Makers of small electrical units close their housings with many short screws, and by hand they get crooked screws, uneven torque and sore wrists. Line builders equip stations for these factories. They need a bench-mounted screw fastening robot that takes single screws from an existing feeder, sets each one in its hole and tightens it to a measured torque.

The line builder compares offers against a station that is already drawn: bench holes, supplies, feeder and controller are fixed, and neighbouring stations stand close by. Pallets are lifted in and out from above, so the robot must be able to leave the whole field free. The screws sit at the bottom of narrow pockets. The robot works two shifts in a dry, guarded assembly hall. When power fails, the tool must not sink. Fitters must be able to change a worn bit at the bench with hand tools.

It is a middle-priced product: cost matters, but not before reliability. The maker has a general machine shop, sheet-metal work and an assembly hall. It buys castings, forgings, extrusions, mouldings, heat treatment, plating and standard drive parts from regional suppliers.

| Item | Target or limit |
|---|---|
| Volume | 300 a year |
| Screw | M3 x 16, socket head, blown in through a 14 x 10 mm hose |
| Tightening torque | 0.3 to 3 N m, measured |
| Thrust on the bit | 150 N |
| Field | 300 mm wide, 110 mm deep |
| Screw seats | 75 to 125 mm above the bench; nothing on the pallet is higher |
| Pocket round the screw | 10 mm wide, up to 35 mm deep |
| Repeatability at the bit | 0.05 mm |
| Time per screw | at most 4 s |
| Width of the standing part | at most 320 mm |
| Height | at most 1,050 mm |
| Mass | at most 42 kg |
| Bench | four M10 on 130 x 230 mm, two 10 mm dowels 230 mm apart |
| Supply | 200 V servo lines, 24 V, air at 0.4 to 0.5 MPa |

The designer's answer:

**Covering the field, then leaving it**

A cross slide for a 300 mm field needs its stroke plus a carriage, which makes it wider than the 320 mm allowed, and it stays over the pallet. Two swivelling arms would fit. But the far corners lie about 344 mm from the first joint, and 0.05 mm there asks for 0.15 mrad.

I choose a ram that moves straight ahead by 200 mm, with a 200 mm swivel arm at its nose. The arm alone asks for 0.25 mrad. At 150 mm to the side it points 132 mm ahead of the swivel, so a full-width field can be 132 mm deep. Swung to 90 degrees with the ram back, the arm leaves the field free. Its hose then reaches about 285 mm sideways from the base's middle; whether the neighbours leave room must be asked.

**A ram loaded at its far end**

At full reach the bit is 590 mm ahead of the column's middle. Leaving out the relieving weight, 150 N makes 89 N m. Four size 15 guide blocks on the column stand 88 mm apart lengthwise, so the front pair takes 1.1 kN. The rails sit under the beam, 94 mm apart.

The ball nut stays on the column and the screw travels with the ram. A motor in line would lengthen the ram, so the 200 W servo lies on top, with a belt of 24 to 28 teeth. With a 20 mm lead, 3,500 rpm gives 1,000 mm/s. The force is 0.637 N m x 28/24 x 0.9 x 2π/0.020 m = 210 N, enough for about 8 m/s² on some 21 kg, with the turning parts adding an estimated 5 kg.

Five millimetres past each end of the stroke, two elastomer buffers wait. At 1 m/s these 26 kg carry 13 J. Over 7 mm that is 1.9 kN on average, and perhaps 4 kN at the peak.

**The swivel carries the thrust**

The thrust puts 150 N x 0.2 m = 30 N m on the swivel. A housed 50:1 strain-wave gear with its own cross-roller bearing should take it without a second bearing; its rated moment must confirm this. The 100 W motor gives 0.318 x 50 x 0.75 = 12 N m. The arm side has about 9 kg x (0.15 m)² = 0.2 kg m², and rotor and wave generator add an estimated 0.06, so it reaches 360 degrees/s in 0.14 s.

**Down a 10 mm pocket**

Jaws that travel with the bit would be too wide for the pocket. Here they stay on the arm, with their tips 150 mm above the bench, and only hand the screw over. A suction pipe pushes them apart, picks up the screw and carries it down.

Its nozzle is 8.5 mm across and stands 42 mm out of the pipe. The bore is 5.7 mm for the 5.5 mm head. The waiting screw's tip is at 140 mm, clear of the pallet. When the nozzle lands, the pipe gives way against a spring of 19 to 33 N. An M3 x 16 screw uses 16.5 of its 18 mm.

**Slide and spindle**

The height limit leaves room for the vertical motor in line with its screw, which saves a belt. A 12 mm lead gives 0.318 x 0.9 x 2π/0.012 = 150 N. The stroke is 150 mm; the lowest seat needs 137.5 mm. A brake holds this axis when power fails. The other two move horizontally and need none.

The spindle has a 5:1 gearhead that reacts on a torque transducer. It gives 0.318 x 5 x 0.9 = 1.4 N m continuously and 3 N m for short times.

**Processes for 300 a year**

Column and beam are 6063 extrusions. Their T-slots come with the section, and so do the column's screw ports; only seats, ends, slot entries and holes are machined. At this volume that beats milling long hollow boxes. The relay box's floor and roof share one channel.

The arm is sand cast in A356, because a pocketed arm 70 mm high would waste much plate. It needs draft and milled faces. Column cap, ram end plates, gear seat and carriage are milled 6061, with fits that belong together cut in one set-up. Base, sheet brackets and bearing cap are S235, and the stay for hose and cables is S355. Covers are bent or rolled from 5052 or stainless 304 sheet.

The wearing parts are harder: jaws in case-hardened 16MnCr5, nozzle in hardened O1, and a chromed 304 pipe. Motors, gears, ball screws, guides and bearings are bought.

**Cables within 320 mm**

Relay box and drag chain could stand on opposite sides, but that would exceed the width. I put the chain above the box. The chain bends at 75 mm radius and takes cables and air to the ram. A corrugated conduit arches on to the vertical slide, and a hanging loop gives the driver its stroke. The screw hose is strapped outside. An earth bar bonds box, base, ram and slide.

**Assembly and bit change**

Base, column and cap come first. The ram goes on as a unit, followed by belt drive, swivel, arm, slide, box and harness.

The vertical screw's tail bearing is pressed on at the bench, while the screw's top is still bare. Later, the press force would pass through the balls of the upper pair. The price is that this bearing must be pulled before the screw can leave its carriage.

To change the bit, the fitter undoes the pipe's two set screws, lowers the pipe and pulls the bit from its socket. Two more screws free the chuck support, and the tool comes off 45 mm down and then forward. Centring sleeves put it back in line.

**Check against the brief**

- Volume: the processes suit 300 a year. Cost is not worked out.
- Screw and hose: met for M3 x 16 with plain heads. Knurled ones may be 5.68 mm in the 5.7 mm bore, so they must be tried. Other heads need another nozzle and jaws, and longer screws a longer float.
- Torque: the drive reaches 3 N m for short times. The bit's 2.46 mm hexagon then sees 3,000 N mm / 2.8 mm³ = 1,070 MPa, so the bit at the top torque, and control at 0.3 N m, are to be tested.
- Thrust: met for the seconds of one screw. Motor and weight give about 177 N continuously and the pipe spring takes 32, which leaves 145 N. The motor's short-time 450 N covers the rest.
- Field: met, 132 mm deep at full width.
- Seats: met. The lowest possible is 62.5 mm, and the waiting screw clears the highest by 15 mm.
- Pocket: met, 8.5 mm wide and 42 mm deep.
- Repeatability: missed as drawn. Under full thrust I estimate that the gear's seat tilts enough to move the bit 0.07 mm. Walls beside the gear limit this but do not remove it. That is over the limit, so at set-up I have the tilt measured on each robot and every taught point set back by half of it. This leaves 0.07 mm / 2 = 0.035 mm either way and costs time. The pipe's 0.06 mm play in its bush and the bit's in the nozzle, up to 0.03 mm either way each, already exceed the other 0.015 mm. Both fits must be closer before the scatter is tested at full thrust, for which release waits.
- Time: to be tested with the feeder. Thirty-two turns at 1,000 rpm take 1.9 s, and moves add about 1 s.
- Width: met, about 280 mm.
- Height: met. The conduit's crown is at about 0.9 m, and stays under 0.95 m when the swivel brings its ends 41 mm nearer.
- Mass: about 37 kg by adding up the pieces; to be weighed.
- Bench: met by the base's holes.
- Supply: met by the chosen motors, valve and regulator. The encoders' 5 V comes with the controller's signals.
- Power failure: the brake is provided; the drop before it closes is to be tested. From rest it can reach 9.81 x 0.02² / 2 = 2 mm; unless the line builder allows this, a spring must balance the slide.
- Bit change: hand tools suffice; to be tried at the bench.
- Buffer stop: the effect of a full-speed stop on the swivel bearing is to be tested. 4 kN x 9/26 puts 1.4 kN on the arm; its moment has to be worked out first, and longer buffers fitted if it is too high.
- Two shifts: not shown. Guides, gear, belt and cables need a life calculation for 16 h x 900 = 14,400 screws a day.

design.py (build123d, millimetres) builds the pieces and their assembly, and ends with product, the parts list, where each made piece names the folder of its shop programs. Its other words: bodies: what moves as one, the first standing still; joins: how the copies of a body hold; joints: a tree, each at 0 in the pose drawn; stops: copies that meet at the end of a range; loops: pins that close a linkage; couples: gears, screws, belts and cables; followers: pushed along until they touch; springs: their two ends; cables: drawn only; order: each copy with the way it comes from, and how far; show: about six seconds of the product at work; stands: false if it is held, hung or bolted down; mounted: what a wall, door or bench holds; yearly: how many are made in a year; spec: the ratings, loads, sizes and flows of such a product; drives: what moves each axis; tools: tool points with their payload; unit: two parts of one bought reducer or screw. Part 1 of 4:

FILE: design.py
"""Y-theta screw fastening robot: a ram on a column, a swivel arm, and a servo Z slide with driver, suction pipe and jaw chuck."""

import math
from functools import cache

from build123d import *


def four(a, b, b0=0):
    return [(i * a, b0 + j * b) for i in (-1, 1) for j in (-1, 1)]


def pair(a, b):
    return [(-a, b), (a, b)]


def ring(d, angles):
    return [(d / 2 * math.cos(math.radians(a)), d / 2 * math.sin(math.radians(a))) for a in angles]


def shifted(pattern, da, db):
    return [(a + da, b + db) for a, b in pattern]


CENTRE = [(0, 0)]
PITCH = {3: 0.5, 4: 0.7, 5: 0.8, 6: 1, 8: 1.25}
CLEAR = {3: 3.4, 4: 4.5, 5: 5.5, 6: 6.6, 8: 9, 10: 11}
COUNTERBORE = {4: (8, 4.5), 5: (10, 5.5), 6: (11, 6.5), 8: (15, 9)}
CAP_HEAD = {3: (5.5, 2.5), 4: (7, 3), 5: (8.5, 4), 6: (10, 5), 8: (13, 6)}  # ISO 4762: head, key
BUTTON_HEAD = {3: (5.7, 1.65, 2), 4: (7.6, 2.2, 2.5)}  # ISO 7380: head, height, key
WASHER = {5: (5.3, 10, 1), 6: (6.4, 12, 1.6), 8: (8.4, 16, 1.6)}  # ISO 7089
LEAD_IN = 0.5
DOWEL_SEAT = {3: 2.98, 4: 3.98, 5: 4.98, 8: 7.98}  # reamed under size, so that the pin is pressed in
SHIM_T = 0.3  # DIN 988, chosen on assembly from 0.1 to 0.6 so that a bearing pair is nipped when its cap is down
Y_NUT_SEAT, Z_NUT_SEAT = 34, 24  # H7 pilots of the ball nuts
CENTRING_SLEEVE, CENTRING_SEAT = (5.3, 7.98, 4), (8, 2)  # round an M5 screw, half in each of the pieces that it locates
CLINCH_HOLE, LUG_T = 6.4, 0.8  # of an M5 clinch nut; of a ring terminal

# ---- Axes
Y_STROKE, Y_LEAD = 200, 20
SWIVEL_Y, SWING, SWIVEL_LIMIT, GEAR_RATIO = -190, 36, 90, 50
ARM_R = 200
Z_STROKE, Z_LEAD = 150, 12
OVERTRAVEL = 5  # from each end of the Y and Z strokes, where the controller stops, to the buffers
PIPE_FLOAT, DRIVER_RATIO = 18, 5

# ---- Base and column
BASE_W, BASE_L, BASE_T, BASE_CORNER = 155, 260, 16, 10
BENCH_BOLTS, BENCH_DOWELS = four(65, 115), [(0, -115), (0, 115)]
BASE_EARTH = [(-32, 115)]
COLUMN_W, COLUMN_L, COLUMN_H, COLUMN_CORNER = 120, 200, 302, 8
COLUMN_PORTS = four(47, 84)
END_SLOT_X, SIDE_SLOT_Y = 32, 60
COLUMN_SLOT = (8.2, 3, 16, 7)  # T-slot 8: mouth, lip, width, depth
END_FLUTE, SIDE_FLUTE, FLUTE_DEPTH = 15, (11, 44), 2
COLUMN_VOID = [(54, 2.5, 3), (54, 46, 3), (46, 49, 3), (46, 73, 3), (37, 76, 3), (36, 86, 3), (19, 86, 3), (17, 94, 3)]
PLATE_W, PLATE_L, PLATE_T, PLATE_CORNER = 155, 210, 14, 8
PLATE_BOLTS, PLATE_DOWELS = four(69, 92), [(0, -90), (0, 90)]
CAP_Z = BASE_T + COLUMN_H
SLIDER_Z = CAP_Z + PLATE_T
BLOCK_Z = SLIDER_Z + PLATE_T

# ---- Size 15 profile rail and block
RAIL_W, RAIL_H, RAIL_PITCH, RAIL_SEAT, RAIL_SINK = 15, 12.5, 60, 7.2, 1
BLOCK_W, BLOCK_L, GUIDE_H, BLOCK_HOLES = 34, 57, 24, four(13, 13)
BUFFER_D, BUFFER_H = 12, 7
RAM_BUFFER_D, RAM_BUFFER_H = 17, 16  # 7 mm of stroke and 9 J in an emergency; two at each end stop the ram's 13 J

# ---- Beam; heights count from its underside
BEAM_Z, BEAM_W, BEAM_H = 349, 155, 85
NOSE_Y, FRONT_T, TABLE_L, REAR_T = -103, 18, Y_STROKE + 170, 12
TABLE_Y = NOSE_Y + FRONT_T
TAIL_Y = TABLE_Y + TABLE_L
MIDDLE_Y = TABLE_Y + TABLE_L / 2
BEAM_SLOTS, BEAM_SLOT, NUT_ENTRY, FRONT_CHAMFER = (21, 38), (4.5, 2, 7.6, 4), 15, 2  # T-slot for M4
SIDE_COVER_T, SIDE_COVER_FOOT, SIDE_COVER_EDGE = 1.5, 48, 51
SIDE_COVER_HOLES = [(y, 54) for y in (-176, 0, 176)]
TUNNEL, WALL_X, DECK, DECK_T = (30, 55), 66, 20, 11
CORNER_BOLTS, RIB_BOLTS, END_DOWELS = pair(71, 9), pair(20, 60), pair(70, 29.5)
RAIL_X, Y_RAIL_L, Y_RAIL_HOLES = 47, TABLE_L - 2, 6
Y_BLOCKS = four(RAIL_X, 44)
Y_BLOCK_HOLES = [spot for x, y in Y_BLOCKS for spot in shifted(BLOCK_HOLES, x, y)]
Y_SCREW_H, Y_BUFFERS, RAM_EARTH = 28, pair(19.5, 7), [(10, 34)]
SADDLE_W, SADDLE_L, SADDLE_T, SADDLE_H = 54, TABLE_L - Y_STROKE - 2 * (OVERTRAVEL + RAM_BUFFER_H), 12, 53
SADDLE_POST, SADDLE_HORN = (-25, 5), (13.5, 12, 16)
SADDLE_BOLTS, Y_NUT_BOLTS = four(18, 42), ring(45, (30, 150, 210, 330))
SADDLE_AXIS = BEAM_Z + Y_SCREW_H - BLOCK_Z

# ---- Y drive
BELT_CENTRES, BELT_PITCH, BELT_W, BELT_T, MOTOR_TEETH, SCREW_TEETH = 95, 5, 10, 1.2, 24, 28
PULLEY_FACE, GROOVE_W, GROOVE_DEPTH, GROOVE_TIP_R, PULLEY_Y = 12, 3.2, 2.2, 0.45, -118  # grooves for an HTD 5M belt
MOTOR_PULLEY_D, SCREW_PULLEY_D = (teeth * BELT_PITCH / math.pi - 1.14 for teeth in (MOTOR_TEETH, SCREW_TEETH))
Y_MOTOR_H = Y_SCREW_H + BELT_CENTRES
Y_MOTOR_BOLTS, SMALL_MOTOR_BOLTS = ring(70, (45, 135, 225, 315)), ring(46, (45, 225))  # 60 and 40 mm servo flanges
MOTOR_PLATE, MOTOR_PLATE_BOLTS, TENSION_SLOT = (96, 70, 6), four(40, 24), 9.5
BEARING_CAP, CAP_BOLTS = (42, 4), four(15, 15)
FORK_W, FORK_GAP, FORK_FLOOR = 96, 64, 89
PRESSURE_BOLTS, TAPER_RING, PULLEY_HUB = ring(26, (0, 90, 180, 270)), (13.96, 18.06, 6.3), 7.5  # the taper rings as drawn tight
PRESSURE_NOSE, PRESSURE_H = 4, 8  # leaves 1.3 mm between flange and pulley when the rings are tight
Y_TAIL_SEAT, Z_TAIL_SEAT, TAIL_DEPTH = 22, 19, 7  # H7 for the 6900 and 626 bearings, whose outer rings float with 1 mm to spare
SPACER_L, PULLEY_KEYWAY, PULLEY_KEY_L = 4.5, (3, 6.4), 10

# ---- Head and swivel
HEAD_W, HEAD_H, HEAD_REAR_Y, HEAD_T, HEAD_CORNER = 105, 176, 101, 1.2, 5
LID_T, LID_RIM, LID_EDGE = 12, 4, 3
LID_BOLTS, HEAD_SCREW_H = pair(40, NOSE_Y + FRONT_T / 2), 168
HEAD_SCREWS_Y, MOTOR_COVER_SCREWS_Y, HEAD_FOOT_SCREW = (-182, -108), (-98, 32), [(NOSE_Y - SWIVEL_Y - 8, 8)]
GROMMETS, GROMMET_HOLE = [(y, 109) for y in (-28, 24, 76)], 36
HOUSING_W, HOUSING_T, CHEEK_X, CHEEK_L, CHEEK_H = HEAD_W - 2 * HEAD_T, 12, 33, 47, 59
HOUSING_WALL, HOUSING_SINK = (47.2, -12, 42), 10  # inner face, front end and height of the walls beside the gear; depth of the screw heads
HOUSING_BOLTS, HOUSING_DOWELS, GUARD_BOLTS = four(41.5, 14, 35), pair(41.5, 35), pair(41.5, -28)
BELT_WELL, GUARD_H = (54, 39, 2.5), 92
GEAR_PILOT, GEAR_D, GEAR_INPUT, GEAR_OUTPUT, GEAR_FLANGE_T = 72, 93, 67, 52, 10  # size 20 housed strain wave gear
GEAR_BOLTS, FLANGE_BOLTS, OUTPUT_BOLTS = ring(82, range(0, 360, 60)), ring(82, (30, 150, 210, 330)), ring(32, range(0, 360, 45))
GEAR_Z = BEAM_Z + HOUSING_T
FLANGE_RIM, FLANGE_H = 8, 13
STOP_R, STOP_ANGLE, STOP_PIN = 44, 104, (8, 24)
STOP_PINS = ring(2 * STOP_R, (STOP_ANGLE - 90, 270 - STOP_ANGLE))

# ---- Arm; from here on x and y count from the swivel axis, along the arm, and z from the mounting face
ARM_Z, ARM_H, HUB_D, NECK_W, ARM_END = 263, 70, 82, 56, 94
ARM_WALL, ARM_TOP, ARM_END_WALL, ARM_RECESS, ARM_SEAT = 8, 14, 20, 2, 46
ARM_BOLTS, ARM_DOWELS = four(18, 20, ARM_Z + 35), pair(18, ARM_Z + 35)
OUTPUT_SEAL, SEAL_DEPTH = (17, 1.5), 1.15  # O-ring between the gear's open middle and the arm's screws

# ---- Z unit
FRAME_Z, FRAME_W, FRAME_T, FRAME_H = 218, 69, 10, 572
FRAME_FACE = -ARM_END - FRAME_T
Z_COVER_Z, Z_COVER_H, Z_COVER_D, Z_COVER_T, Z_COVER_LIP, Z_COVER_STEP = 217, 580, 78, 1.5, 27, 622
Z_SCREW_Y = -147
FRAME_COVER_SCREWS, BLOCK_COVER_SCREW = [(-99, 240), (-99, 612)], [(Z_SCREW_Y, 621)]
Z_RAIL_Z, Z_RAIL_L, Z_RAIL_HOLES, Z_BLOCKS = 395, 310, 5, (426.5, 512)
Z_BLOCK_HOLES = [spot for z in Z_BLOCKS for spot in shifted(BLOCK_HOLES, 0, z)]
ARM_EARTH, SENSOR_CLIPS = [(12, 690)], [(-104, 540), (-104, 270)]
SHELF_BACK, SHELF_FRONT = FRAME_FACE + RAIL_SINK, -170
FOOT_T, FOOT_BUFFER, FOOT_KEY, KEY_RELIEF = 18, [(17, -134)], 1, 6.4  # the foot's key lies in a deeper part of the rail's groove
LAP_T, LAP_Y, SUPPORT_BOLTS = 8, -165.5, pair(9, -173)  # the chuck support laps under the foot
TOP_BLOCK_Z, TOP_BLOCK_T, TOP_BUFFER, SHELF_BOLT_X, Z_BEARING_FLOOR = 614, 19, [(0, -164)], 18, 3  # the locknut's set screw stands clear above the block
MOUNT_W, MOUNT_H, MOUNT_BOLTS, COUPLING_Z = 44, 45, ring(46, (135, 315)), 640
MOUNT_Z = TOP_BLOCK_Z + TOP_BLOCK_T
CARRIAGE_Z, CARRIAGE_TOP = FRAME_Z + FOOT_T + BUFFER_H + OVERTRAVEL + Z_STROKE, 575
CARRIAGE_W, CARRIAGE_T, CARRIAGE_BOSS, CARRIAGE_NOSE, CARRIAGE_LIP = 44, 10, 33, -173.5, 2
CARRIAGE_BACK = SHELF_BACK - GUIDE_H
Z_NUT_BOLTS, HOLDER_BOLTS = ring(32, (30, 150, 210, 330)), pair(15, -167)

# ---- Driver
HOLDER_D, HOLDER_H, HOLDER_TAIL, TAIL_H = 52, 46, 39, TOP_BLOCK_Z - BUFFER_H - OVERTRAVEL - CARRIAGE_TOP
HOLDER_SINK, HUB_ROOM, SHAFT_WAY = 2, 24, 11
DRIVER_BOLTS, GEARHEAD_BOLTS = ring(45, (45, 135, 225, 315)), ring(46, (0, 90, 180, 270))
GEARHEAD_D, GEARHEAD_DEPTH, GEARHEAD_H, HUB_SCREW_Z, HUB_SCREW_ANGLES = 34, 27, 31, 584, (180, 270)
GEARHEAD_Z = CARRIAGE_TOP + HOLDER_H
PINION_SET_Z, PINION_SET_ANGLE = 12, [315]
SLEEVE_Z, SLEEVE_D, SLEEVE_FLANGE = 531, 39, 9
SLEEVE_BORE, SLEEVE_LIP, FLOAT_BUFFER = 30, (25.4, 4), (26, 30, 3)
GUIDE_SCREW_Z, GUIDE_SLOT_W, GUIDE_SPARE, GUIDE_SPACER, GUIDE_FLAT = 543, 5.6, 1, (3.2, 5.5, 6), 14.2  # the slot runs on past each end of the float
VACUUM_Z, VACUUM_H, VACUUM_D, PORT_Z = 488, 60, 25, 506
VACUUM_HEAD_Z, VACUUM_CHAMBER, SHAFT_BUSH = SLEEVE_Z + SLEEVE_LIP[1] + FLOAT_BUFFER[2], (13, 11), (10, 14, 10)
SPIGOT_H = CARRIAGE_TOP - (VACUUM_Z + VACUUM_H + PIPE_FLOAT)  # pilots the sleeve, and ends the float
SPRING_POCKET, SPRING_FOOT, SPRING_HEAD = 19, 532, 572
PORT_FLAT = (10, 1)  # width and depth of the face on which the elbow's gasket seals
PIPE_SET_Z, PIPE_SET_ANGLES, PIPE_SET_FLAT = 493, (155, 205), (10.5, 10)
BIT_SHAFT_Z, BIT_HUB_Z, BIT_TIP_Z, BIT_ENTRY = 520, 578, 214, 1.5
BIT_HEX, BIT_NOTCH, HEX_SOCKET, HEX_RELIEF = 6.35, (6.7, 8.2), (6.4, 10), (7.6, 1.5)  # shank and socket ISO 1173 C 6.3
BIT_RING_WIRE, RING_GROOVE, RING_Z = 0.5, (8.4, 0.7), HEX_SOCKET[1] - BIT_NOTCH[1]
PIPE_Z, PIPE_D, PIPE_BORE, PIPE_SOCKET, COLLAR = 238, 12, 8, 9, (30, 9)
PIPE_L, PIPE_GROUND = VACUUM_Z + PIPE_SOCKET - PIPE_Z, PIPE_D - 0.06
NOZZLE_Z, NOZZLE_L, NOZZLE_D, NOZZLE_BORE = 196, 54, 8.5, 5.7  # for M3 heads
PIPE_SPRING = dict(wire=1.3, outer=18, active_coils=8, free_length=64, fitted_length=SPRING_HEAD - SPRING_FOOT)  # 19 N, and 33 N at the end of the float
AMPLIFIER, AMPLIFIER_Y, AMPLIFIER_Z, STRAP_Z, DRIVER_TIE_Z = (24, 20, 62), -37, 626, 665, 740

# ---- Chuck; y counts from the bit
GUIDE_T, GUIDE_W, GUIDE_FRONT, GUIDE_BACK, OIL_PORT = 17, 30, 16, 20, [(0, 9)]
BUSH_D, PILOT_H, CHUCK_BOLTS, PIPE_WAY = 16, 3, [(-9, 11), (9, -11)], 12.5  # the bush from above and the chuck from below stand in one bore of the support
SUPPORT_BORE = BUSH_D + 0.05
CHUCK_Z, STEM_W, WING_W, WING_L, WING_Z = 179, 18, 34, 32, 198
FEED_ANGLE, FEED_Z, FEED_SEAT, FEED_BORE, INLET_SPIGOT = 32, 180, 40, 6.5, (9, 8)
CHUCK_FRONT, SENSOR_Z = -27.5, 202
TIP_Z, JAW_TOP, JAW_W, JAW_TIP_W, TONGUE_W, JAW_PIVOT, JAW_SPRING_Z, JAW_OPENING = 150, 175.5, 18, 15, 10, (13.5, 204), 213, 7.5
JAW_SHOULDER = WING_Z - TIP_Z - 0.8
FUNNEL = [(3.4, 0), (4.4, 5), (8.8, 10.5), (9.7, JAW_TOP - TIP_Z)]  # diameter, height over the tip: throat, the head's seat, and a guide that rights the screw
FUNNEL_ARC, FUNNEL_MOUTH = 45, [(8.6, 19), (14, JAW_TOP - TIP_Z + 0.5)]  # the mouth is wider than the way above it
JAW_SPRING = dict(wire=0.7, outer=5, active_coils=4, free_length=8.5, fitted_length=6.5)  # 15 N, or 3 N at the screw's head
JAW_POCKET = JAW_SPRING["outer"] + 0.4
WORK_SCREW_Z = 156.4
PICK_UP = BIT_TIP_Z - WORK_SCREW_Z - (3 - BIT_ENTRY)  # the stroke after which the bit sits in the screw's head
SEATED = BIT_TIP_Z - NOZZLE_Z - (3 - BIT_ENTRY)  # how far the pipe has given way when the head meets the work

# ---- Drag chain, conduit and their brackets
CHAIN_X, CHAIN_W, CHAIN_H, CHAIN_PITCH, CHAIN_R, LINKS, CHAIN_PIN = -125, 78, 40, 45, 75, 11, 8
CHAIN_FIXED, CHAIN_MOVING_Y, CHAIN_LIFT = (60, 261), 198, 21
CHAIN_ROOM, LANE, ROW = (58, 25), 10, 8
CHAIN_WAYS = {**{(a, b): 6 for a in (-1.5, -0.5, 0.5, 1.5) for b in (-1, 0, 1)}, (-0.5, 1): 5, (-1.5, 0): 3, (-1.5, 1): 3, (-2, 0.5): 3, (2, 0.5): 3}  # lane and row: cable
BRACKET_T, LOWER_BRACKET, UPPER_BRACKET, BRACKET_EDGE = 3, (0, 82, 305), (84, 196, 352), -166
LOWER_SHELF_Z, UPPER_SHELF_Z = CHAIN_FIXED[1] - CHAIN_LIFT, CHAIN_FIXED[1] + 2 * CHAIN_R + CHAIN_LIFT
LOWER_BOLTS = [(SIDE_SLOT_Y, 258), (SIDE_SLOT_Y, 289)]
UPPER_BOLTS = [(93, BEAM_Z + BEAM_SLOTS[0]), (187, BEAM_Z + BEAM_SLOTS[0]), (187, BEAM_Z + BEAM_SLOTS[1])]
END_BOLTS, DROP_Y = four(18, 5, -48), 38
FOOT_Y, GLAND_HOLE, GLAND_H, SOCKET_DEPTH, STAY = 113, 36.5, 52, 20, (60, 54, 3)
HEAD_GLAND_Y, HEAD_SHELF_Z, HEAD_BRACKET_T, HEAD_BRACKET, HEAD_BRACKET_BOLTS = -31, 717, 3, (693, 766), pair(14, 748)
CONDUIT_D, CONDUIT_ROOT, CONDUIT_WALL, CONDUIT_PITCH, HOSE_D = 42, 36, 0.8, 7, 14
CONDUIT_ARCH = [(2, 570), (11, 680), (41, 769), (100, 838), (183, 871), (269, 868), (329, 834)]  # along the span, height
STRAP_PLACES = [(0.29, -10), (0.8, -35)]  # how far along the conduit, how far round it
EJECTOR_AT, FILTER_AT, AIR_D, EJECTOR_Z, FILTER_Z = (-20, -76), (20, -76), 18, 453, 600
EJECTOR_CLIPS, FILTER_CLIP, CLIP_EAR = (497, 553, 586), 640, 18

# ---- Relay box and air supply
BOX_W, BOX_L, BOX_H, BOX_Z, BOX_FRONT_Y, PANEL_T = 140, 197, 208, 18, -100, 2
CHANNEL_H, CHANNEL_T, CHANNEL_LIP, PANEL_SINK, BOX_LINES = 26, 2.5, 1.6, 4, (-46, -2)
BOX_X = -COLUMN_W / 2 - WASHER[6][2] + CHANNEL_LIP - BOX_W / 2
BOX_Y, BOX_MID_Z, CHANNEL_L = BOX_FRONT_Y + BOX_L / 2, BOX_Z + BOX_H / 2, BOX_L - 2 * PANEL_T
PORT_INSET = 6
BOX_SCREWS = four(BOX_W / 2 - PORT_INSET, BOX_H / 2 - PORT_INSET)
BOX_BOLTS = four(SIDE_SLOT_Y, 55, BOX_MID_Z)
FRONT_SOCKET, FRONT_SOCKET_AT = (28, 20), (43, 76)
ROUND_SOCKETS, SOCKET_THREADS, AIR_PORT = pair(28, -60), (28, 20), (28, 70)  # no plug fits another's socket
DSUB_SOCKETS, DSUB_W, DSUB_CUT_W = pair(28, 10), 10.7, 11.4
DSUB_SHELLS = [(47.04, 41.3, 42.5), (33.32, 27.5, 28.8)]  # IEC 60807, 25 and 15 poles: screw pitch, length of the rear shell, of the cut-out
EARTH_BAR, EARTH_BAR_Y, EARTH_BAR_BOLTS, EARTH_WAYS = (80, 10, 8), -29, pair(34, 0), (-24, -16, -8, 8, 16, 24)
BACK_EARTH, SIDE_EARTH, STUD_HOLE, SPACER_HOLE = [(-62, -12)], [(0, -12)], 4, 8.7  # the side stud's flush head lies under the warning label
BOARD, BOARD_HOLES, STANDOFF_D, STANDOFF_H = (100, 90, 1.6), four(45, 40), 4.2, 10
CELL_AT, CELL_HOLES, CELL_HOLE_D = (-20, -12), [(-23.25, 6), (23.25, -6)], 2.6  # for the AA holder
AIR_PLATE, AIR_PLATE_Z, AIR_PLATE_BOLTS = (84, 200, 4), 195, [(-END_SLOT_X, -85), (END_SLOT_X, 85)]
REGULATOR_Z, REGULATOR_BOLTS, VALVE_Z, VALVE_T, VALVE_BOLTS = 112, pair(END_SLOT_X, 40), 250, 12, [(0, -14), (0, 14)]

# ---- Turned outlines: diameter, height
SPACER_OUT, SPACER_IN = [(17, 0), (17, SPACER_L)], [(12.05, 0), (12.05, SPACER_L)]
MOTOR_PULLEY_H = PULLEY_HUB + PULLEY_FACE
MOTOR_PULLEY_OUT = [(30, 0), (30, PULLEY_HUB - 2), (44, PULLEY_HUB - 2), (44, PULLEY_HUB), (MOTOR_PULLEY_D, PULLEY_HUB), (MOTOR_PULLEY_D, MOTOR_PULLEY_H)]
MOTOR_PULLEY_IN = [(14, 0), (14, MOTOR_PULLEY_H - 9), (18, MOTOR_PULLEY_H - 9), (18, MOTOR_PULLEY_H - LEAD_IN), (19, MOTOR_PULLEY_H)]
SCREW_PULLEY_OUT = [(SCREW_PULLEY_D, 0), (SCREW_PULLEY_D, PULLEY_FACE)]  # without a hub, so that the belt comes off between pulley and gear
SCREW_PULLEY_IN = [(11, 0), (10, LEAD_IN), (10, PULLEY_FACE)]
PRESSURE_OUT, PRESSURE_IN = [(17.2, 0), (17.8, 0.3), (17.8, PRESSURE_NOSE), (44, PRESSURE_NOSE), (44, PRESSURE_H)], [(14.5, 0), (14.5, PRESSURE_H)]
FLANGE_OUT = [(GEAR_D, 0), (GEAR_D, FLANGE_RIM), (66, FLANGE_RIM), (66, FLANGE_H - LEAD_IN), (65, FLANGE_H)]
FLANGE_IN = [(GEAR_INPUT + 1, 0), (GEAR_INPUT, LEAD_IN), (GEAR_INPUT, 3.5), (30, 3.5), (30, FLANGE_H)]
SLEEVE_H = CARRIAGE_TOP - SLEEVE_Z
SLEEVE_OUT = [(SLEEVE_D - 1, 0), (SLEEVE_D, LEAD_IN), (SLEEVE_D, SLEEVE_H - SLEEVE_FLANGE), (HOLDER_D, SLEEVE_H - SLEEVE_FLANGE), (HOLDER_D, SLEEVE_H)]
SLEEVE_IN = [(SLEEVE_LIP[0], 0), SLEEVE_LIP, (SLEEVE_BORE, SLEEVE_LIP[1]), (SLEEVE_BORE, SLEEVE_H - LEAD_IN), (SLEEVE_BORE + 1, SLEEVE_H)]
VACUUM_HEAD, VACUUM_NECK, SPRING_FLOOR = SLEEVE_BORE - 0.08, VACUUM_HEAD_Z - VACUUM_Z, SPRING_FOOT - VACUUM_Z
VACUUM_OUT = [(VACUUM_D - 1, 0), (VACUUM_D, LEAD_IN), (VACUUM_D, VACUUM_NECK), (VACUUM_HEAD, VACUUM_NECK), (VACUUM_HEAD, VACUUM_H - LEAD_IN), (VACUUM_HEAD - 1, VACUUM_H)]
VACUUM_SOCKET = [(PIPE_D + 1, 0), (PIPE_D, LEAD_IN), (PIPE_D, PIPE_SOCKET), (9, PIPE_SOCKET)]
BUSH_SEAT = [(SHAFT_BUSH[1], SPRING_FLOOR - SHAFT_BUSH[2]), (SHAFT_BUSH[1], SPRING_FLOOR - LEAD_IN), (SHAFT_BUSH[1] + 1, SPRING_FLOOR)]
VACUUM_IN = [*VACUUM_SOCKET, (9, VACUUM_CHAMBER[1]), VACUUM_CHAMBER, (VACUUM_CHAMBER[0], BUSH_SEAT[0][1]), *BUSH_SEAT, (SPRING_POCKET, SPRING_FLOOR), (SPRING_POCKET, VACUUM_H)]
BIT_SHAFT_L, BIT_STEM, BIT_SOCKET = GEARHEAD_Z - GEARHEAD_DEPTH - 1 - BIT_SHAFT_Z, SHAFT_BUSH[0] - 0.04, (10, 12.5)
BIT_SHAFT_OUT = [(9, 0), (BIT_STEM, 1), (BIT_STEM, BIT_HUB_Z - BIT_SHAFT_Z), (20, BIT_HUB_Z - BIT_SHAFT_Z), (20, BIT_SHAFT_L)]
NOZZLE_SEAT = NOZZLE_Z + NOZZLE_L - PIPE_Z
PIPE_OUT, PIPE_IN = [(9.3, 0), (PIPE_GROUND, 5), (PIPE_GROUND, PIPE_L)], [(NOZZLE_D, 0), (NOZZLE_D, NOZZLE_SEAT), (PIPE_BORE, NOZZLE_SEAT), (PIPE_BORE, PIPE_L)]
NOZZLE_OUT = [(6.8, 0), (NOZZLE_D + 0.03, 2), (NOZZLE_D + 0.03, NOZZLE_L - 0.6), (NOZZLE_D - 0.3, NOZZLE_L)]
NOZZLE_IN = [(NOZZLE_BORE + 0.5, 0), (NOZZLE_BORE, 0.45), (NOZZLE_BORE, NOZZLE_L)]
INLET_OUT = [(8.4, 0), (INLET_SPIGOT[0] + 0.03, 0.8), (INLET_SPIGOT[0] + 0.03, INLET_SPIGOT[1]), (12, INLET_SPIGOT[1]), (12, 18), (10, 18), (10, 22), (11, 22), (10, 30)]  # a barb for the 14 x 10 hose
INLET_IN = [(FEED_BORE, 0), (FEED_BORE, 22), (9.4, 30)]  # the cone leaves no ledge on which a screw could stop


# ======== Features. A spot is a place on a face, with its z pointing out of the material.

def top(z, pattern):
    return [Pos(x, y, z) for x, y in pattern]


def under(z, pattern):
    return [Pos(x, y, z) * Rot(180, 0, 0) for x, y in pattern]


def front(y, pattern):
    return [Pos(x, y, z) * Rot(90, 0, 0) for x, z in pattern]


def back(y, pattern):
    return [Pos(x, y, z) * Rot(-90, 0, 0) for x, z in pattern]


def left(x, pattern):
    return [Pos(x, y, z) * Rot(0, -90, 0) for y, z in pattern]


def right(x, pattern):
    return [Pos(x, y, z) * Rot(0, 90, 0) for y, z in pattern]


def flanks(x, pattern):
    return left(-x, pattern) + right(x, pattern)


def radial(r, z, angles):
    return [Rot(0, 0, a) * Pos(r, 0, z) * Rot(0, 90, 0) for a in angles]


def within(frame, spots):
    return [frame * spot for spot in spots]


def block(x0, x1, y0, y1, z0, z1, mode=Mode.ADD):
    with Locations((min(x0, x1), min(y0, y1), min(z0, z1))):
        Box(abs(x1 - x0), abs(y1 - y0), abs(z1 - z0), align=Align.MIN, mode=mode)


def boss(spots, d, height):
    with Locations(*spots):
        Cylinder(d / 2, height, align=(Align.CENTER, Align.CENTER, Align.MIN))


def drill(spots, d, depth):
    with Locations(*spots):
        Cylinder(d / 2, depth, align=(Align.CENTER, Align.CENTER, Align.MAX), mode=Mode.SUBTRACT)


def tap(spots, m, depth):
    """A blind thread, with its core hole three pitches deeper."""
    drill(spots, m, depth)
    drill(spots, m - PITCH[m], depth + 3 * PITCH[m])


def counterbore(spots, m, depth):
    drill(spots, CLEAR[m], depth)
    drill(spots, *COUNTERBORE[m])


def seat(spots, d, depth):
    """A bore that fits, with its lead-in."""
    drill(spots, d, depth)
    with Locations(*spots):
        Cone(d / 2, d / 2 + LEAD_IN, LEAD_IN, align=(Align.CENTER, Align.CENTER, Align.MAX), mode=Mode.SUBTRACT)


def outline(corners):
    """A flat shape from its corners; a third number rounds that corner."""
    points = [c[:2] for c in corners]
    clockwise = sum(a[0] * b[1] - a[1] * b[0] for a, b in zip(points, points[1:] + points[:1])) < 0
    with BuildSketch(mode=Mode.PRIVATE) as shape:
        Polygon(*(points[::-1] if clockwise else points), align=None)
        for radius in sorted({c[2] for c in corners if len(c) > 2}):
            fillet([v for v in shape.vertices() if any(c[2:] == (radius,) and math.dist(c[:2], (v.X, v.Y)) < 1e-6 for c in corners)], radius)
    return shape.sketch


def both_sides(half):
    return half + [(-c[0], *c[1:]) for c in reversed(half)]


def rectangle(x0, x1, y0, y1, r=0):
    return outline([(x, y, r) if r else (x, y) for x, y in ((x0, y0), (x1, y0), (x1, y1), (x0, y1))])


def along_z(shape, z0, z1, mode=Mode.ADD):
    extrude(Plane.XY.offset(z0) * shape, z1 - z0, dir=(0, 0, 1), mode=mode)


def along_y(shape, y0, y1, mode=Mode.ADD):
    """The shape is drawn in x and z."""
    extrude(Plane.XZ.offset(-y0) * shape, y1 - y0, dir=(0, 1, 0), mode=mode)


def along_x(shape, x0, x1, mode=Mode.ADD):
    """The shape is drawn in y and z."""
    extrude(Plane.YZ.offset(x0) * shape, x1 - x0, dir=(1, 0, 0), mode=mode)


def turn(outside, inside=None, mode=Mode.ADD):
    """Revolves an outline of diameters and heights about z."""
    inside = inside or [(0, outside[0][1]), (0, outside[-1][1])]
    revolve(Plane.XZ * outline([(d / 2, z) for d, z in outside + inside[::-1]]), Axis.Z, mode=mode)


def folded(corners, t, r):
    """The edge of a bent sheet: the corners of its outer face, which lies t to the right of the inner one. Bends have the inside radius r."""
    ways = [(Vector(*b) - Vector(*a)).normalized() for a, b in zip(corners, corners[1:])]
    outer, inner = [], []
    for corner, a, b in zip(corners, ways[:1] + ways, ways + ways[-1:]):
        p = Vector(*corner) + Vector(-a.Y - b.Y, a.X + b.X) * (t / (1 + a.dot(b)))
        bend = round(a.cross(b).Z)
        outer.append((*corner, r + t * (bend > 0)) if bend else corner)
        inner.append((p.X, p.Y, r + t * (bend < 0)) if bend else (p.X, p.Y))
    return outline(outer + inner[::-1])


def slot(length, width, at, angle=0):
    with BuildSketch(mode=Mode.PRIVATE) as shape:
        with Locations(at):
            SlotOverall(length, width, rotation=angle)
    return shape.sketch


def nosed(half, rear, corner=0):
    """The plan of the head: round about the swivel axis, and straight back from there."""
    with BuildSketch(mode=Mode.PRIVATE) as shape:
        Circle(half)
        with Locations((0, rear / 2)):
            Rectangle(2 * half, rear)
        if corner:
            fillet(shape.vertices().group_by(Axis.Y)[-1], corner)
    return shape.sketch


def t_slot(size):
    """A T-slot that opens toward +x at x = 0."""
    mouth, lip, width, depth = size
    half = [(mouth / 2, 1), (mouth / 2, -lip), (width / 2, -lip, 0.5), (width / 2, -lip - depth, 0.5)]
    return outline([(c[1], c[0], *c[2:]) for c in both_sides(half)])


def cut_corners(w, l, corner):
    return outline(both_sides([(w / 2 - corner, -l / 2), (w / 2, corner - l / 2), (w / 2, l / 2 - corner), (w / 2 - corner, l / 2)]))


def rail_holes(count, middle=0):
    return [(0, middle + RAIL_PITCH * (k - (count - 1) / 2)) for k in range(count)]


# ======== Base and column

def make_base_plate():
    with BuildPart() as plate:
        along_z(cut_corners(BASE_W, BASE_L, BASE_CORNER), 0, BASE_T)
        drill(top(BASE_T, BENCH_BOLTS), CLEAR[10], BASE_T)
        drill(top(BASE_T, BENCH_DOWELS), 10, BASE_T)
        counterbore(under(0, COLUMN_PORTS), 8, BASE_T)
        tap(top(BASE_T, BASE_EARTH), 4, 7)
    return plate.part


def column_section():
    x, y = COLUMN_W / 2, COLUMN_L / 2
    flute = lambda a, b: outline([(1, a - 1), (-FLUTE_DEPTH, a + 2), (-FLUTE_DEPTH, b - 2), (1, b + 1)])
    cuts = [Pos(x, s * SIDE_SLOT_Y) * t_slot(COLUMN_SLOT) for s in (-1, 1)] + [Pos(s * END_SLOT_X, y) * Rot(0, 0, 90) * t_slot(COLUMN_SLOT) for s in (-1, 1)]
    cuts += [Pos(x, 0) * flute(*SIDE_FLUTE), Pos(x, 0) * flute(-SIDE_FLUTE[1], -SIDE_FLUTE[0]), Pos(0, y) * Rot(0, 0, 90) * flute(-END_FLUTE, END_FLUTE), outline(both_sides(COLUMN_VOID))]
    with BuildSketch(mode=Mode.PRIVATE) as section:
        RectangleRounded(COLUMN_W, COLUMN_L, COLUMN_CORNER)
        for cut in cuts:
            add([cut, Rot(0, 0, 180) * cut], mode=Mode.SUBTRACT)
        with Locations(*COLUMN_PORTS):
            Circle(3.4, mode=Mode.SUBTRACT)
    return section.sketch


def make_column():
    with BuildPart() as column:
        along_z(column_section(), 0, COLUMN_H)
        drill(top(COLUMN_H, COLUMN_PORTS) + under(0, COLUMN_PORTS), 8, 24)
    return column.part


def make_column_cap():
    with BuildPart() as cap:
        along_z(cut_corners(PLATE_W, PLATE_L, PLATE_CORNER), 0, PLATE_T)
        counterbore(top(PLATE_T, COLUMN_PORTS), 8, PLATE_T)
        drill(top(PLATE_T, PLATE_BOLTS), CLEAR[8], PLATE_T)
        drill(top(PLATE_T, PLATE_DOWELS), DOWEL_SEAT[5], PLATE_T)
    return cap.part


def make_slider_plate():
    with BuildPart() as plate:
        along_z(cut_corners(PLATE_W, PLATE_L, PLATE_CORNER), 0, PLATE_T)
        drill(under(0, PLATE_BOLTS), 8, PLATE_T)
        seat(under(0, PLATE_DOWELS), 5.03, PLATE_T)
        drill(under(0, Y_BLOCK_HOLES), CLEAR[4], PLATE_T)
        drill(under(0, Y_BLOCK_HOLES), 7.5, COUNTERBORE[4][1])
        counterbore(under(0, SADDLE_BOLTS), 6, PLATE_T)
    return plate.part


def make_nut_bracket():
    """Holds the Y ball nut; its four horns meet the buffers."""
    x, end, (fore, aft), (horn_x, horn_l, horn_h) = SADDLE_W / 2, SADDLE_L / 2, SADDLE_POST, SADDLE_HORN
    with BuildPart() as bracket:
        block(-x, x, -end, end, 0, SADDLE_T)
        block(-x, x, fore, aft, 0, SADDLE_H)
        for i, j in four(1, 1):
            block(i * horn_x, i * x, j * (end - horn_l), j * end, 0, horn_h)
        drill(top(SADDLE_T, SADDLE_BOLTS), 6, SADDLE_T)
        seat(back(aft, [(0, SADDLE_AXIS)]), Y_NUT_SEAT, aft - fore)
        tap(back(aft, shifted(Y_NUT_BOLTS, 0, SADDLE_AXIS)), 5, 12)
    return bracket.part


# ======== Ram

def table_section():
    x, (tunnel_x, tunnel_h), lip = BEAM_W / 2, TUNNEL, BEAM_W / 2 - SIDE_COVER_T
    half = [(tunnel_x, tunnel_h, 2), (tunnel_x, DECK, 1), (WALL_X, DECK, 1), (WALL_X, 0, 1), (x, 0, 1), (x, SIDE_COVER_FOOT - 0.3), (lip, SIDE_COVER_FOOT - 0.3), (lip, 60, 1), (69, 60, 1),
            (69, 48), (WALL_X, 45), (WALL_X, DECK + DECK_T, 2), (tunnel_x + 6, DECK + DECK_T, 2), (tunnel_x + 6, 77, 2), (54, 77, 1), (54, 81, 1), (40, 81), (30, BEAM_H)]
    with BuildSketch(mode=Mode.PRIVATE) as section:
        add(outline(both_sides(half)))
        add(outline(both_sides([(12, tunnel_h + 5, 1), (14, 67, 2), (tunnel_x, 67, 2), (tunnel_x, 80, 2)])), mode=Mode.SUBTRACT)
        for h in BEAM_SLOTS:
            add([Pos(x, h) * t_slot(BEAM_SLOT), Pos(-x, h) * Rot(0, 0, 180) * t_slot(BEAM_SLOT)], mode=Mode.SUBTRACT)
    return section.sketch


def make_y_table():
    end = TABLE_L / 2
    with BuildPart() as table:
        along_y(table_section(), -end, end)
        for x in (-RAIL_X, RAIL_X):
            block(x - RAIL_W / 2 - 0.02, x + RAIL_W / 2 + 0.02, -end, end, DECK, DECK + RAIL_SINK, Mode.SUBTRACT)
            drill(under(DECK + RAIL_SINK, shifted(rail_holes(Y_RAIL_HOLES), x, 0)), 4, DECK_T - RAIL_SINK)
        tap(front(-end, CORNER_BOLTS + RIB_BOLTS) + back(end, CORNER_BOLTS + RIB_BOLTS), 5, 14)
        drill(front(-end, END_DOWELS) + back(end, END_DOWELS), DOWEL_SEAT[4], 10)
        drill(top(BEAM_H, shifted(RAM_EARTH, 0, -MIDDLE_Y)), 4, 5)
        drill(flanks(BEAM_W / 2 - SIDE_COVER_T, SIDE_COVER_HOLES), 3, 7)
        for h in BEAM_SLOTS:  # where the nuts go into the slots
            for x in (-BEAM_W / 2, BEAM_W / 2 - BEAM_SLOT[1] - 1):
                along_x(slot(2 * NUT_ENTRY, BEAM_SLOT[2], (end, h)), x, x + BEAM_SLOT[1] + 1, Mode.SUBTRACT)
    return table.part


def make_side_cover():
    x = BEAM_W / 2
    with BuildPart() as cover:
        along_y(folded([(x, SIDE_COVER_FOOT), (x, BEAM_H), (SIDE_COVER_EDGE, BEAM_H)], SIDE_COVER_T, SIDE_COVER_T), 0.3 - TABLE_L / 2, TABLE_L / 2 - 0.3)
        drill(right(x, SIDE_COVER_HOLES), CLEAR[3], SIDE_COVER_T)
    return cover.part


def make_front_plate():
    """Closes the beam and carries the fixed bearing, the swivel housing, and on its fork the Y motor and the lid."""
    x, fork_h = BEAM_W / 2, HEAD_H - LID_T
    with BuildPart() as plate:
        along_y(outline(both_sides([(x, 0, 2), (x, BEAM_H, 2), (FORK_W / 2, BEAM_H, 3.2), (FORK_W / 2, fork_h), (FORK_GAP / 2, fork_h), (FORK_GAP / 2, FORK_FLOOR, 3.2)])), 0, FRONT_T)
        seat(front(0, [(0, Y_SCREW_H)]), 28, 16 + SHIM_T)
        drill(front(0, [(0, Y_SCREW_H)]), 24, FRONT_T)
        for s in (-1, 1):
            along_z(outline([(s * (x - FRONT_CHAMFER), 0), (s * x, 0), (s * x, FRONT_CHAMFER)]), 0, BEAM_H, Mode.SUBTRACT)
        counterbore(front(0, CORNER_BOLTS + RIB_BOLTS), 5, FRONT_T)
        drill(front(0, END_DOWELS), 4.03, FRONT_T)
        tap(front(0, shifted(CAP_BOLTS, 0, Y_SCREW_H)), 4, 10)
        drill(front(0, shifted(MOTOR_PLATE_BOLTS, 0, Y_MOTOR_H)), 5, FRONT_T)
        drill(front(0, HOUSING_BOLTS), 6, FRONT_T)
        drill(front(0, HOUSING_DOWELS), 4.03, FRONT_T)
        tap(back(FRONT_T, Y_BUFFERS), 4, 8)
        tap(top(fork_h, shifted(LID_BOLTS, 0, -NOSE_Y)), 4, 9.5)
    return plate.part


def make_rear_plate():
    with BuildPart() as plate:
        along_y(rectangle(-BEAM_W / 2, BEAM_W / 2, 0, BEAM_H, 2), 0, REAR_T)
        seat(front(0, [(0, Y_SCREW_H)]), Y_TAIL_SEAT, TAIL_DEPTH)
        drill(front(0, [(0, Y_SCREW_H)]), 18, 8.5)
        drill(back(REAR_T, CORNER_BOLTS), CLEAR[5], REAR_T)
        counterbore(back(REAR_T, RIB_BOLTS), 5, REAR_T)
        drill(front(0, END_DOWELS), 4.03, REAR_T)
        drill(front(0, Y_BUFFERS), 4, REAR_T)
    return plate.part


def make_bearing_cap():
    side, t = BEARING_CAP
    with BuildPart() as cap:
        along_z(rectangle(-side / 2, side / 2, -side / 2, side / 2, 5), 0, t)
        drill(top(t, CENTRE), 24, t)
        drill(top(t, CAP_BOLTS), CLEAR[4], t)
    return cap.part


def make_bearing_spacer():
    with BuildPart() as spacer:
        turn(SPACER_OUT, SPACER_IN)
    return spacer.part


def make_motor_plate():
    w, h, t = MOTOR_PLATE
    with BuildPart() as plate:
        along_z(rectangle(-w / 2, w / 2, -h / 2, h / 2, 4), 0, t)
        seat(under(0, CENTRE), 50, t)
        drill(top(t, Y_MOTOR_BOLTS), 5, t)
        for spot in MOTOR_PLATE_BOLTS:
            along_z(slot(TENSION_SLOT, CLEAR[5], spot, 90), 0, t, Mode.SUBTRACT)
    return plate.part


def cut_teeth(d, teeth, z):
    """Round-bottomed HTD 5M grooves; their tips are rounded to clear the root fillets of the belt's teeth."""
    with BuildSketch(mode=Mode.PRIVATE) as wheel:
        Circle(d / 2)
        with PolarLocations(d / 2 - GROOVE_DEPTH + 3, teeth):
            SlotOverall(6, GROOVE_W, mode=Mode.SUBTRACT)
        fillet([v for v in wheel.vertices() if math.hypot(v.X, v.Y) > d / 2 - 1e-3], GROOVE_TIP_R)
    with BuildSketch(mode=Mode.PRIVATE) as grooves:
        Circle(d / 2 + 1)
        add(wheel.sketch, mode=Mode.SUBTRACT)
    along_z(grooves.sketch, z, z + PULLEY_FACE, Mode.SUBTRACT)


def make_motor_pulley():
    with BuildPart() as pulley:
        turn(MOTOR_PULLEY_OUT, MOTOR_PULLEY_IN)
        cut_teeth(MOTOR_PULLEY_D, MOTOR_TEETH, PULLEY_HUB)
        tap(top(MOTOR_PULLEY_H, PRESSURE_BOLTS), 4, 9)
    return pulley.part


def make_pressure_flange():
    with BuildPart() as flange:
        turn(PRESSURE_OUT, PRESSURE_IN)
        drill(top(PRESSURE_H, PRESSURE_BOLTS), CLEAR[4], PRESSURE_H - PRESSURE_NOSE)
    return flange.part


def make_screw_pulley():
    with BuildPart() as pulley:
        turn(SCREW_PULLEY_OUT, SCREW_PULLEY_IN)
        cut_teeth(SCREW_PULLEY_D, SCREW_TEETH, 0)
        block(0, PULLEY_KEYWAY[1], -PULLEY_KEYWAY[0] / 2, PULLEY_KEYWAY[0] / 2, 0, PULLEY_FACE, Mode.SUBTRACT)  # DIN 6885 keyway 3 x 3
        drill(radial(SCREW_PULLEY_D / 2, PULLEY_FACE / 2, [90]), 4, SCREW_PULLEY_D / 2)  # in a tooth gap
    return pulley.part


def make_swivel_housing():
    """Seat of the strain wave gear, with two cheeks that reach back past the belt. Walls beside the gear carry the driving thrust's moment into them."""
    half, rear, (well_w, well_l, floor), (wall_x, wall_y, wall_h) = HOUSING_W / 2, NOSE_Y - SWIVEL_Y, BELT_WELL, HOUSING_WALL
    with BuildPart() as housing:
        along_z(nosed(half, rear), 0, wall_h)
        for s in (-1, 1):
            block(s * CHEEK_X, s * half, rear - CHEEK_L, rear, 0, CHEEK_H)
        room = [(HOUSING_W, -HOUSING_W), (HOUSING_W, wall_y), (wall_x, wall_y), (wall_x, rear - CHEEK_L, 10.5), (CHEEK_X, rear - CHEEK_L), (CHEEK_X, rear)]
        along_z(outline(both_sides(room)), HOUSING_T, wall_h, Mode.SUBTRACT)
        along_z(rectangle(-well_w / 2, well_w / 2, rear - well_l, rear + 20, 10.5), floor, HOUSING_T, Mode.SUBTRACT)
        seat(top(HOUSING_T, CENTRE), GEAR_PILOT, HOUSING_T)
        drill(under(0, GEAR_BOLTS), CLEAR[5], HOUSING_T)
        drill(under(0, STOP_PINS), DOWEL_SEAT[8], HOUSING_T)
        drill(back(rear, HOUSING_BOLTS), CLEAR[6], CHEEK_L)
        drill(front(0, HOUSING_BOLTS), COUNTERBORE[6][0], rear - CHEEK_L + HOUSING_SINK)
        drill(back(rear, HOUSING_DOWELS), DOWEL_SEAT[4], 10)
        drill(top(CHEEK_H, shifted(GUARD_BOLTS, 0, rear)), 4, CHEEK_H - HOUSING_BOLTS[1][1])
        tap(flanks(half, HEAD_FOOT_SCREW), 3, 5.6)
    return housing.part


def make_belt_cover():
    x = HOUSING_W / 2 - 1
    with BuildPart() as cover:
        along_x(folded([(-CHEEK_L, GUARD_H), (-CHEEK_L, 0), (GUARD_BOLTS[0][1] + 8, 0)], 1, 1), -x, x)
        block(-CHEEK_X, CHEEK_X, -CHEEK_L, 0, 0, 5, Mode.SUBTRACT)
        drill(top(1, GUARD_BOLTS), CLEAR[4], 1)
    return cover.part


def make_motor_flange():
    with BuildPart() as flange:
        turn(FLANGE_OUT, FLANGE_IN)
        drill(top(FLANGE_RIM, FLANGE_BOLTS), CLEAR[5], FLANGE_RIM)
        tap(top(FLANGE_H, SMALL_MOTOR_BOLTS), 4, 6.2)  # blind, to keep the grease in
    return flange.part


def head_screw_spots(half, z):
    return flanks(half, [(y - SWIVEL_Y, z) for y in HEAD_SCREWS_Y]) + front(-half, [(0, z)])


def motor_cover_screw_spots(half, z):
    return flanks(half, [(y - SWIVEL_Y, z) for y in MOTOR_COVER_SCREWS_Y])


def make_head_cover():
    half, rear, h = HEAD_W / 2, NOSE_Y - SWIVEL_Y - 0.3, HEAD_H - LID_RIM - 0.2
    with BuildPart() as cover:
        along_z(nosed(half, rear), 0, h)
        along_z(nosed(half - HEAD_T, rear), 0, h, Mode.SUBTRACT)
        drill(head_screw_spots(half, HEAD_SCREW_H) + flanks(half, HEAD_FOOT_SCREW), CLEAR[3], 2 * HEAD_T)
    return cover.part


def motor_cover(side):
    half, nose, rear = HEAD_W / 2, NOSE_Y - SWIVEL_Y + 0.3, HEAD_REAR_Y - SWIVEL_Y
    with BuildPart() as cover:  # the halves meet at the back
        along_z(folded([(half, nose), (half, rear), (0.2, rear)], HEAD_T, HEAD_CORNER - HEAD_T), BEAM_H + 0.3, HEAD_H - LID_RIM - 0.2)
        drill(motor_cover_screw_spots(half, HEAD_SCREW_H), CLEAR[3], HEAD_T)
        if side < 0:
            mirror(about=Plane.YZ, mode=Mode.REPLACE)
            drill(left(-half, shifted(GROMMETS, -SWIVEL_Y, 0)), GROMMET_HOLE, HEAD_T)
    return cover.part


def make_motor_cover_left():
    return motor_cover(-1)


def make_motor_cover_right():
    return motor_cover(1)

def make_lid():
    half, rear, spigot, bridge = HEAD_W / 2, HEAD_REAR_Y - SWIVEL_Y, LID_T - LID_RIM, LID_BOLTS[0][1] - SWIVEL_Y
    inner, screws_z = half - HEAD_T, HEAD_SCREW_H - HEAD_H + LID_T
    with BuildPart() as lid:
        along_z(nosed(half, rear, HEAD_CORNER), spigot, LID_T)
        fillet(lid.edges().group_by(Axis.Z)[-1], LID_EDGE)
        along_z(nosed(inner, rear - HEAD_T, HEAD_CORNER - HEAD_T), 0, spigot)
        along_z(nosed(inner - 10, bridge - 12, 9), 0, spigot, Mode.SUBTRACT)
        along_z(rectangle(10 - inner, inner - 10, bridge + 12, rear - 8, 9), 0, spigot, Mode.SUBTRACT)
        block(-FORK_GAP / 2, FORK_GAP / 2, bridge - 20, bridge + 20, 0, spigot, Mode.SUBTRACT)
        counterbore(top(LID_T, shifted(LID_BOLTS, 0, -SWIVEL_Y)), 4, LID_T)
        tap(head_screw_spots(inner, screws_z) + motor_cover_screw_spots(inner, screws_z), 3, 5.6)
    return lid.part


# ======== Arm and Z unit

def keyhole(d, w, length, blend, corner):
    """The arm's plan: a hub, and a neck toward -y."""
    with BuildSketch(mode=Mode.PRIVATE) as plan:
        Circle(d / 2)
        with Locations((0, -length / 2)):
            Rectangle(w, length)
        fillet([v for v in plan.vertices() if -length + 1 < v.Y < -1], blend)
        fillet(plan.vertices().group_by(Axis.Y)[0], corner)
    return plan.sketch


def arm_casting(stock=0):
    """Open below, with 1 degree of draft outside and 2 inside; stock stands on its top and its end."""
    height, depth = ARM_H + stock, ARM_H - ARM_TOP
    out, lean = height * math.tan(math.radians(1)), depth * math.tan(math.radians(2))
    plan = lambda d, w, length, blend, corner, less: keyhole(d - 2 * less, w - 2 * less, length - less, blend + less, corner - less)
    outer, inner = (HUB_D - 1, NECK_W - 1, ARM_END + 2, 20, 3), (HUB_D - 2 * ARM_WALL, NECK_W - 2 * ARM_WALL, ARM_END - ARM_END_WALL, 20, 8)
    with BuildPart() as casting:
        loft([plan(*outer, 0), Pos(0, 0, height) * plan(*outer, -out)], ruled=True)
        loft([plan(*inner, 0), Pos(0, 0, depth) * plan(*inner, lean)], ruled=True, mode=Mode.SUBTRACT)
        fillet([e for e in casting.edges() if abs(e.center().Z - depth) < 1e-3], 4)
    return casting.part


def make_arm():
    with BuildPart() as arm:
        add(arm_casting())
        block(-NECK_W, NECK_W, -ARM_END - 10, -ARM_END, 0, ARM_H, Mode.SUBTRACT)
        seat(top(ARM_H, CENTRE), GEAR_OUTPUT, ARM_RECESS)
        drill(top(ARM_H - ARM_RECESS, CENTRE), OUTPUT_SEAL[0] + 2 * OUTPUT_SEAL[1], SEAL_DEPTH)
        drill(under(ARM_H - ARM_TOP, CENTRE), ARM_SEAT, 2)
        drill(top(ARM_H, OUTPUT_BOLTS), CLEAR[6], ARM_TOP)
        drill(top(ARM_H, [(0, -STOP_R)]), DOWEL_SEAT[8], ARM_TOP + 1)
        tap(front(-ARM_END, shifted(ARM_BOLTS, 0, -ARM_Z)), 6, 14.5)
        drill(front(-ARM_END, shifted(ARM_DOWELS, 0, -ARM_Z)), DOWEL_SEAT[4], 10)
    return arm.part


SHELF_BOLTS = pair(SHELF_BOLT_X, FRAME_Z + FOOT_T / 2) + pair(SHELF_BOLT_X, TOP_BLOCK_Z + TOP_BLOCK_T / 2)
CLIP_BOLTS = [(EJECTOR_AT[0] + CLIP_EAR, z) for z in EJECTOR_CLIPS] + [(FILTER_AT[0] - CLIP_EAR, FILTER_CLIP)]


def make_z_frame():
    x, groove, local = FRAME_W / 2, RAIL_W + 0.04, lambda pattern: shifted(pattern, 0, -FRAME_Z)
    with BuildPart() as frame:
        block(-x, x, -FRAME_T, 0, 0, FRAME_H)
        for half, z0, z1 in ((groove / 2, FRAME_Z, TOP_BLOCK_Z), (x, FRAME_Z, FRAME_Z + FOOT_T), (x, TOP_BLOCK_Z - 0.02, MOUNT_Z + 0.02)):
            block(-half, half, -FRAME_T, RAIL_SINK - FRAME_T, z0 - FRAME_Z, z1 - FRAME_Z, Mode.SUBTRACT)
        along_y(slot(2 * FOOT_T + groove, groove, (0, 0), 90), -FRAME_T, RAIL_SINK + FOOT_KEY + 0.2 - FRAME_T, Mode.SUBTRACT)
        drill(back(0, local(rail_holes(Z_RAIL_HOLES, Z_RAIL_Z) + HEAD_BRACKET_BOLTS + CLIP_BOLTS + ARM_EARTH)), 4, FRAME_T)
        counterbore(front(-FRAME_T, local(ARM_BOLTS)), 6, FRAME_T)
        drill(back(0, local(ARM_DOWELS)), 4.03, FRAME_T)
        counterbore(back(0, local(SHELF_BOLTS)), 5, FRAME_T)
        tap(flanks(x, shifted(FRAME_COVER_SCREWS, ARM_END, -FRAME_Z)), 4, 8)
    return frame.part


def z_cover(side):
    x, step = FRAME_W / 2 + Z_COVER_T, Z_COVER_STEP - Z_COVER_Z
    with BuildPart() as cover:
        along_z(folded([(0.3, -Z_COVER_D), (x, -Z_COVER_D), (x, 0)], Z_COVER_T, 2), 0, Z_COVER_H)
        along_y(outline([(0, 0), (Z_COVER_LIP, 0), (Z_COVER_LIP, step, 3), (0, step)]), -Z_COVER_D, Z_COVER_T - Z_COVER_D, Mode.SUBTRACT)
        drill(right(x, shifted(FRAME_COVER_SCREWS + BLOCK_COVER_SCREW, ARM_END, -Z_COVER_Z)), CLEAR[4], Z_COVER_T)
        if side < 0:
            mirror(about=Plane.YZ, mode=Mode.REPLACE)
    return cover.part


def make_z_cover_left():
    return z_cover(-1)


def make_z_cover_right():
    return z_cover(1)


def make_z_foot():
    """Carries the lower bearing of the Z screw, and under its nose the chuck support. The origin is on the screw."""
    x, nose, key = FRAME_W / 2, GUIDE_W / 2, (RAIL_W + KEY_RELIEF) / 2
    rear, face, tip, lap = (y - Z_SCREW_Y for y in (SHELF_BACK, SHELF_FRONT, GUIDE_BACK + 0.5 - ARM_R, LAP_Y))
    bolts = under(LAP_T, shifted(SUPPORT_BOLTS, 0, -Z_SCREW_Y))
    with BuildPart() as foot:
        along_z(outline(both_sides([(nose, tip), (nose, face, 6.5), (x - 3, face), (x, face + 3), (x, rear), (key, rear), (key, rear + FOOT_KEY)])), 0, FOOT_T)
        for s in (-1, 1):
            along_z(slot(2 * KEY_RELIEF, KEY_RELIEF, (s * key, rear + KEY_RELIEF / 2), 90), 0, FOOT_T, Mode.SUBTRACT)
        block(-x, x, tip, lap, 0, LAP_T, Mode.SUBTRACT)
        seat(top(FOOT_T, CENTRE), Z_TAIL_SEAT, TAIL_DEPTH)
        drill(top(FOOT_T, CENTRE), 15, FOOT_T)
        seat(bolts, *CENTRING_SEAT)
        drill(bolts, 5, FOOT_T - LAP_T)
        tap(top(FOOT_T, shifted(FOOT_BUFFER, 0, -Z_SCREW_Y)), 4, 8)
        tap(back(rear, pair(SHELF_BOLT_X, FOOT_T / 2)), 5, 14)
    return foot.part


def make_z_bearing_block():
    x, rear, face = FRAME_W / 2, SHELF_BACK - Z_SCREW_Y, SHELF_FRONT - Z_SCREW_Y
    with BuildPart() as housing:
        along_z(outline(both_sides([(x - 3, face), (x, face + 3), (x, rear)])), 0, TOP_BLOCK_T)
        seat(top(TOP_BLOCK_T, CENTRE), 22, TOP_BLOCK_T - Z_BEARING_FLOOR)
        drill(top(TOP_BLOCK_T, CENTRE), 18.5, TOP_BLOCK_T)
        tap(top(TOP_BLOCK_T, MOUNT_BOLTS), 4, 11)
        tap(under(0, shifted(TOP_BUFFER, 0, -Z_SCREW_Y)), 4, 8)
        tap(back(rear, pair(SHELF_BOLT_X, TOP_BLOCK_T / 2)), 5, 14)
        tap(flanks(x, shifted(BLOCK_COVER_SCREW, -Z_SCREW_Y, -TOP_BLOCK_Z)), 4, 8)
    return housing.part


COUPLING_SCREWS_Z = (COUPLING_Z + 4, COUPLING_Z + 22)


def make_z_motor_mount():
    """Its spigot clamps the bearing pair through a shim; two side holes reach the coupling's screws."""
    half = MOUNT_W / 2
    with BuildPart() as mount:
        along_z(rectangle(-half, half, -half, half, 3), 0, MOUNT_H)
        boss(under(0, CENTRE), 21.96, TOP_BLOCK_T - Z_BEARING_FLOOR - 14 - SHIM_T)
        seat(top(MOUNT_H, CENTRE), 30, MOUNT_H - 4)
        drill(top(MOUNT_H, CENTRE), 18.5, MOUNT_H + 4)
        counterbore(top(MOUNT_H, MOUNT_BOLTS), 4, MOUNT_H)
        tap(top(MOUNT_H, SMALL_MOTOR_BOLTS), 4, 9)
        drill(front(-half, [(6, z - MOUNT_Z) for z in COUPLING_SCREWS_Z]), 8, 14)
    return mount.part


def make_z_carriage():
    """The guide blocks lie between its lips. The origin is on the screw, in the carriage's top face."""
    x, rear, foot, bolts = CARRIAGE_W / 2, CARRIAGE_BACK - Z_SCREW_Y, CARRIAGE_Z - CARRIAGE_TOP, top(0, shifted(HOLDER_BOLTS, 0, -Z_SCREW_Y))
    with BuildPart() as carriage:
        block(-x, x, rear - CARRIAGE_T, rear + CARRIAGE_LIP, foot, 0)
        block(-x, x, CARRIAGE_NOSE - Z_SCREW_Y, rear, -CARRIAGE_BOSS, 0)
        block(-BLOCK_W / 2 - 0.02, BLOCK_W / 2 + 0.02, rear, rear + CARRIAGE_LIP, foot, 0, Mode.SUBTRACT)
        seat(top(0, CENTRE), Z_NUT_SEAT, CARRIAGE_BOSS - 3)
        drill(top(0, CENTRE), 14, CARRIAGE_BOSS)
        tap(top(0, Z_NUT_BOLTS), 4, 10)
        seat(bolts, *CENTRING_SEAT)
        tap(bolts, 5, 17)
        counterbore(front(rear - CARRIAGE_T, shifted(Z_BLOCK_HOLES, 0, -CARRIAGE_TOP)), 4, CARRIAGE_T)
    return carriage.part
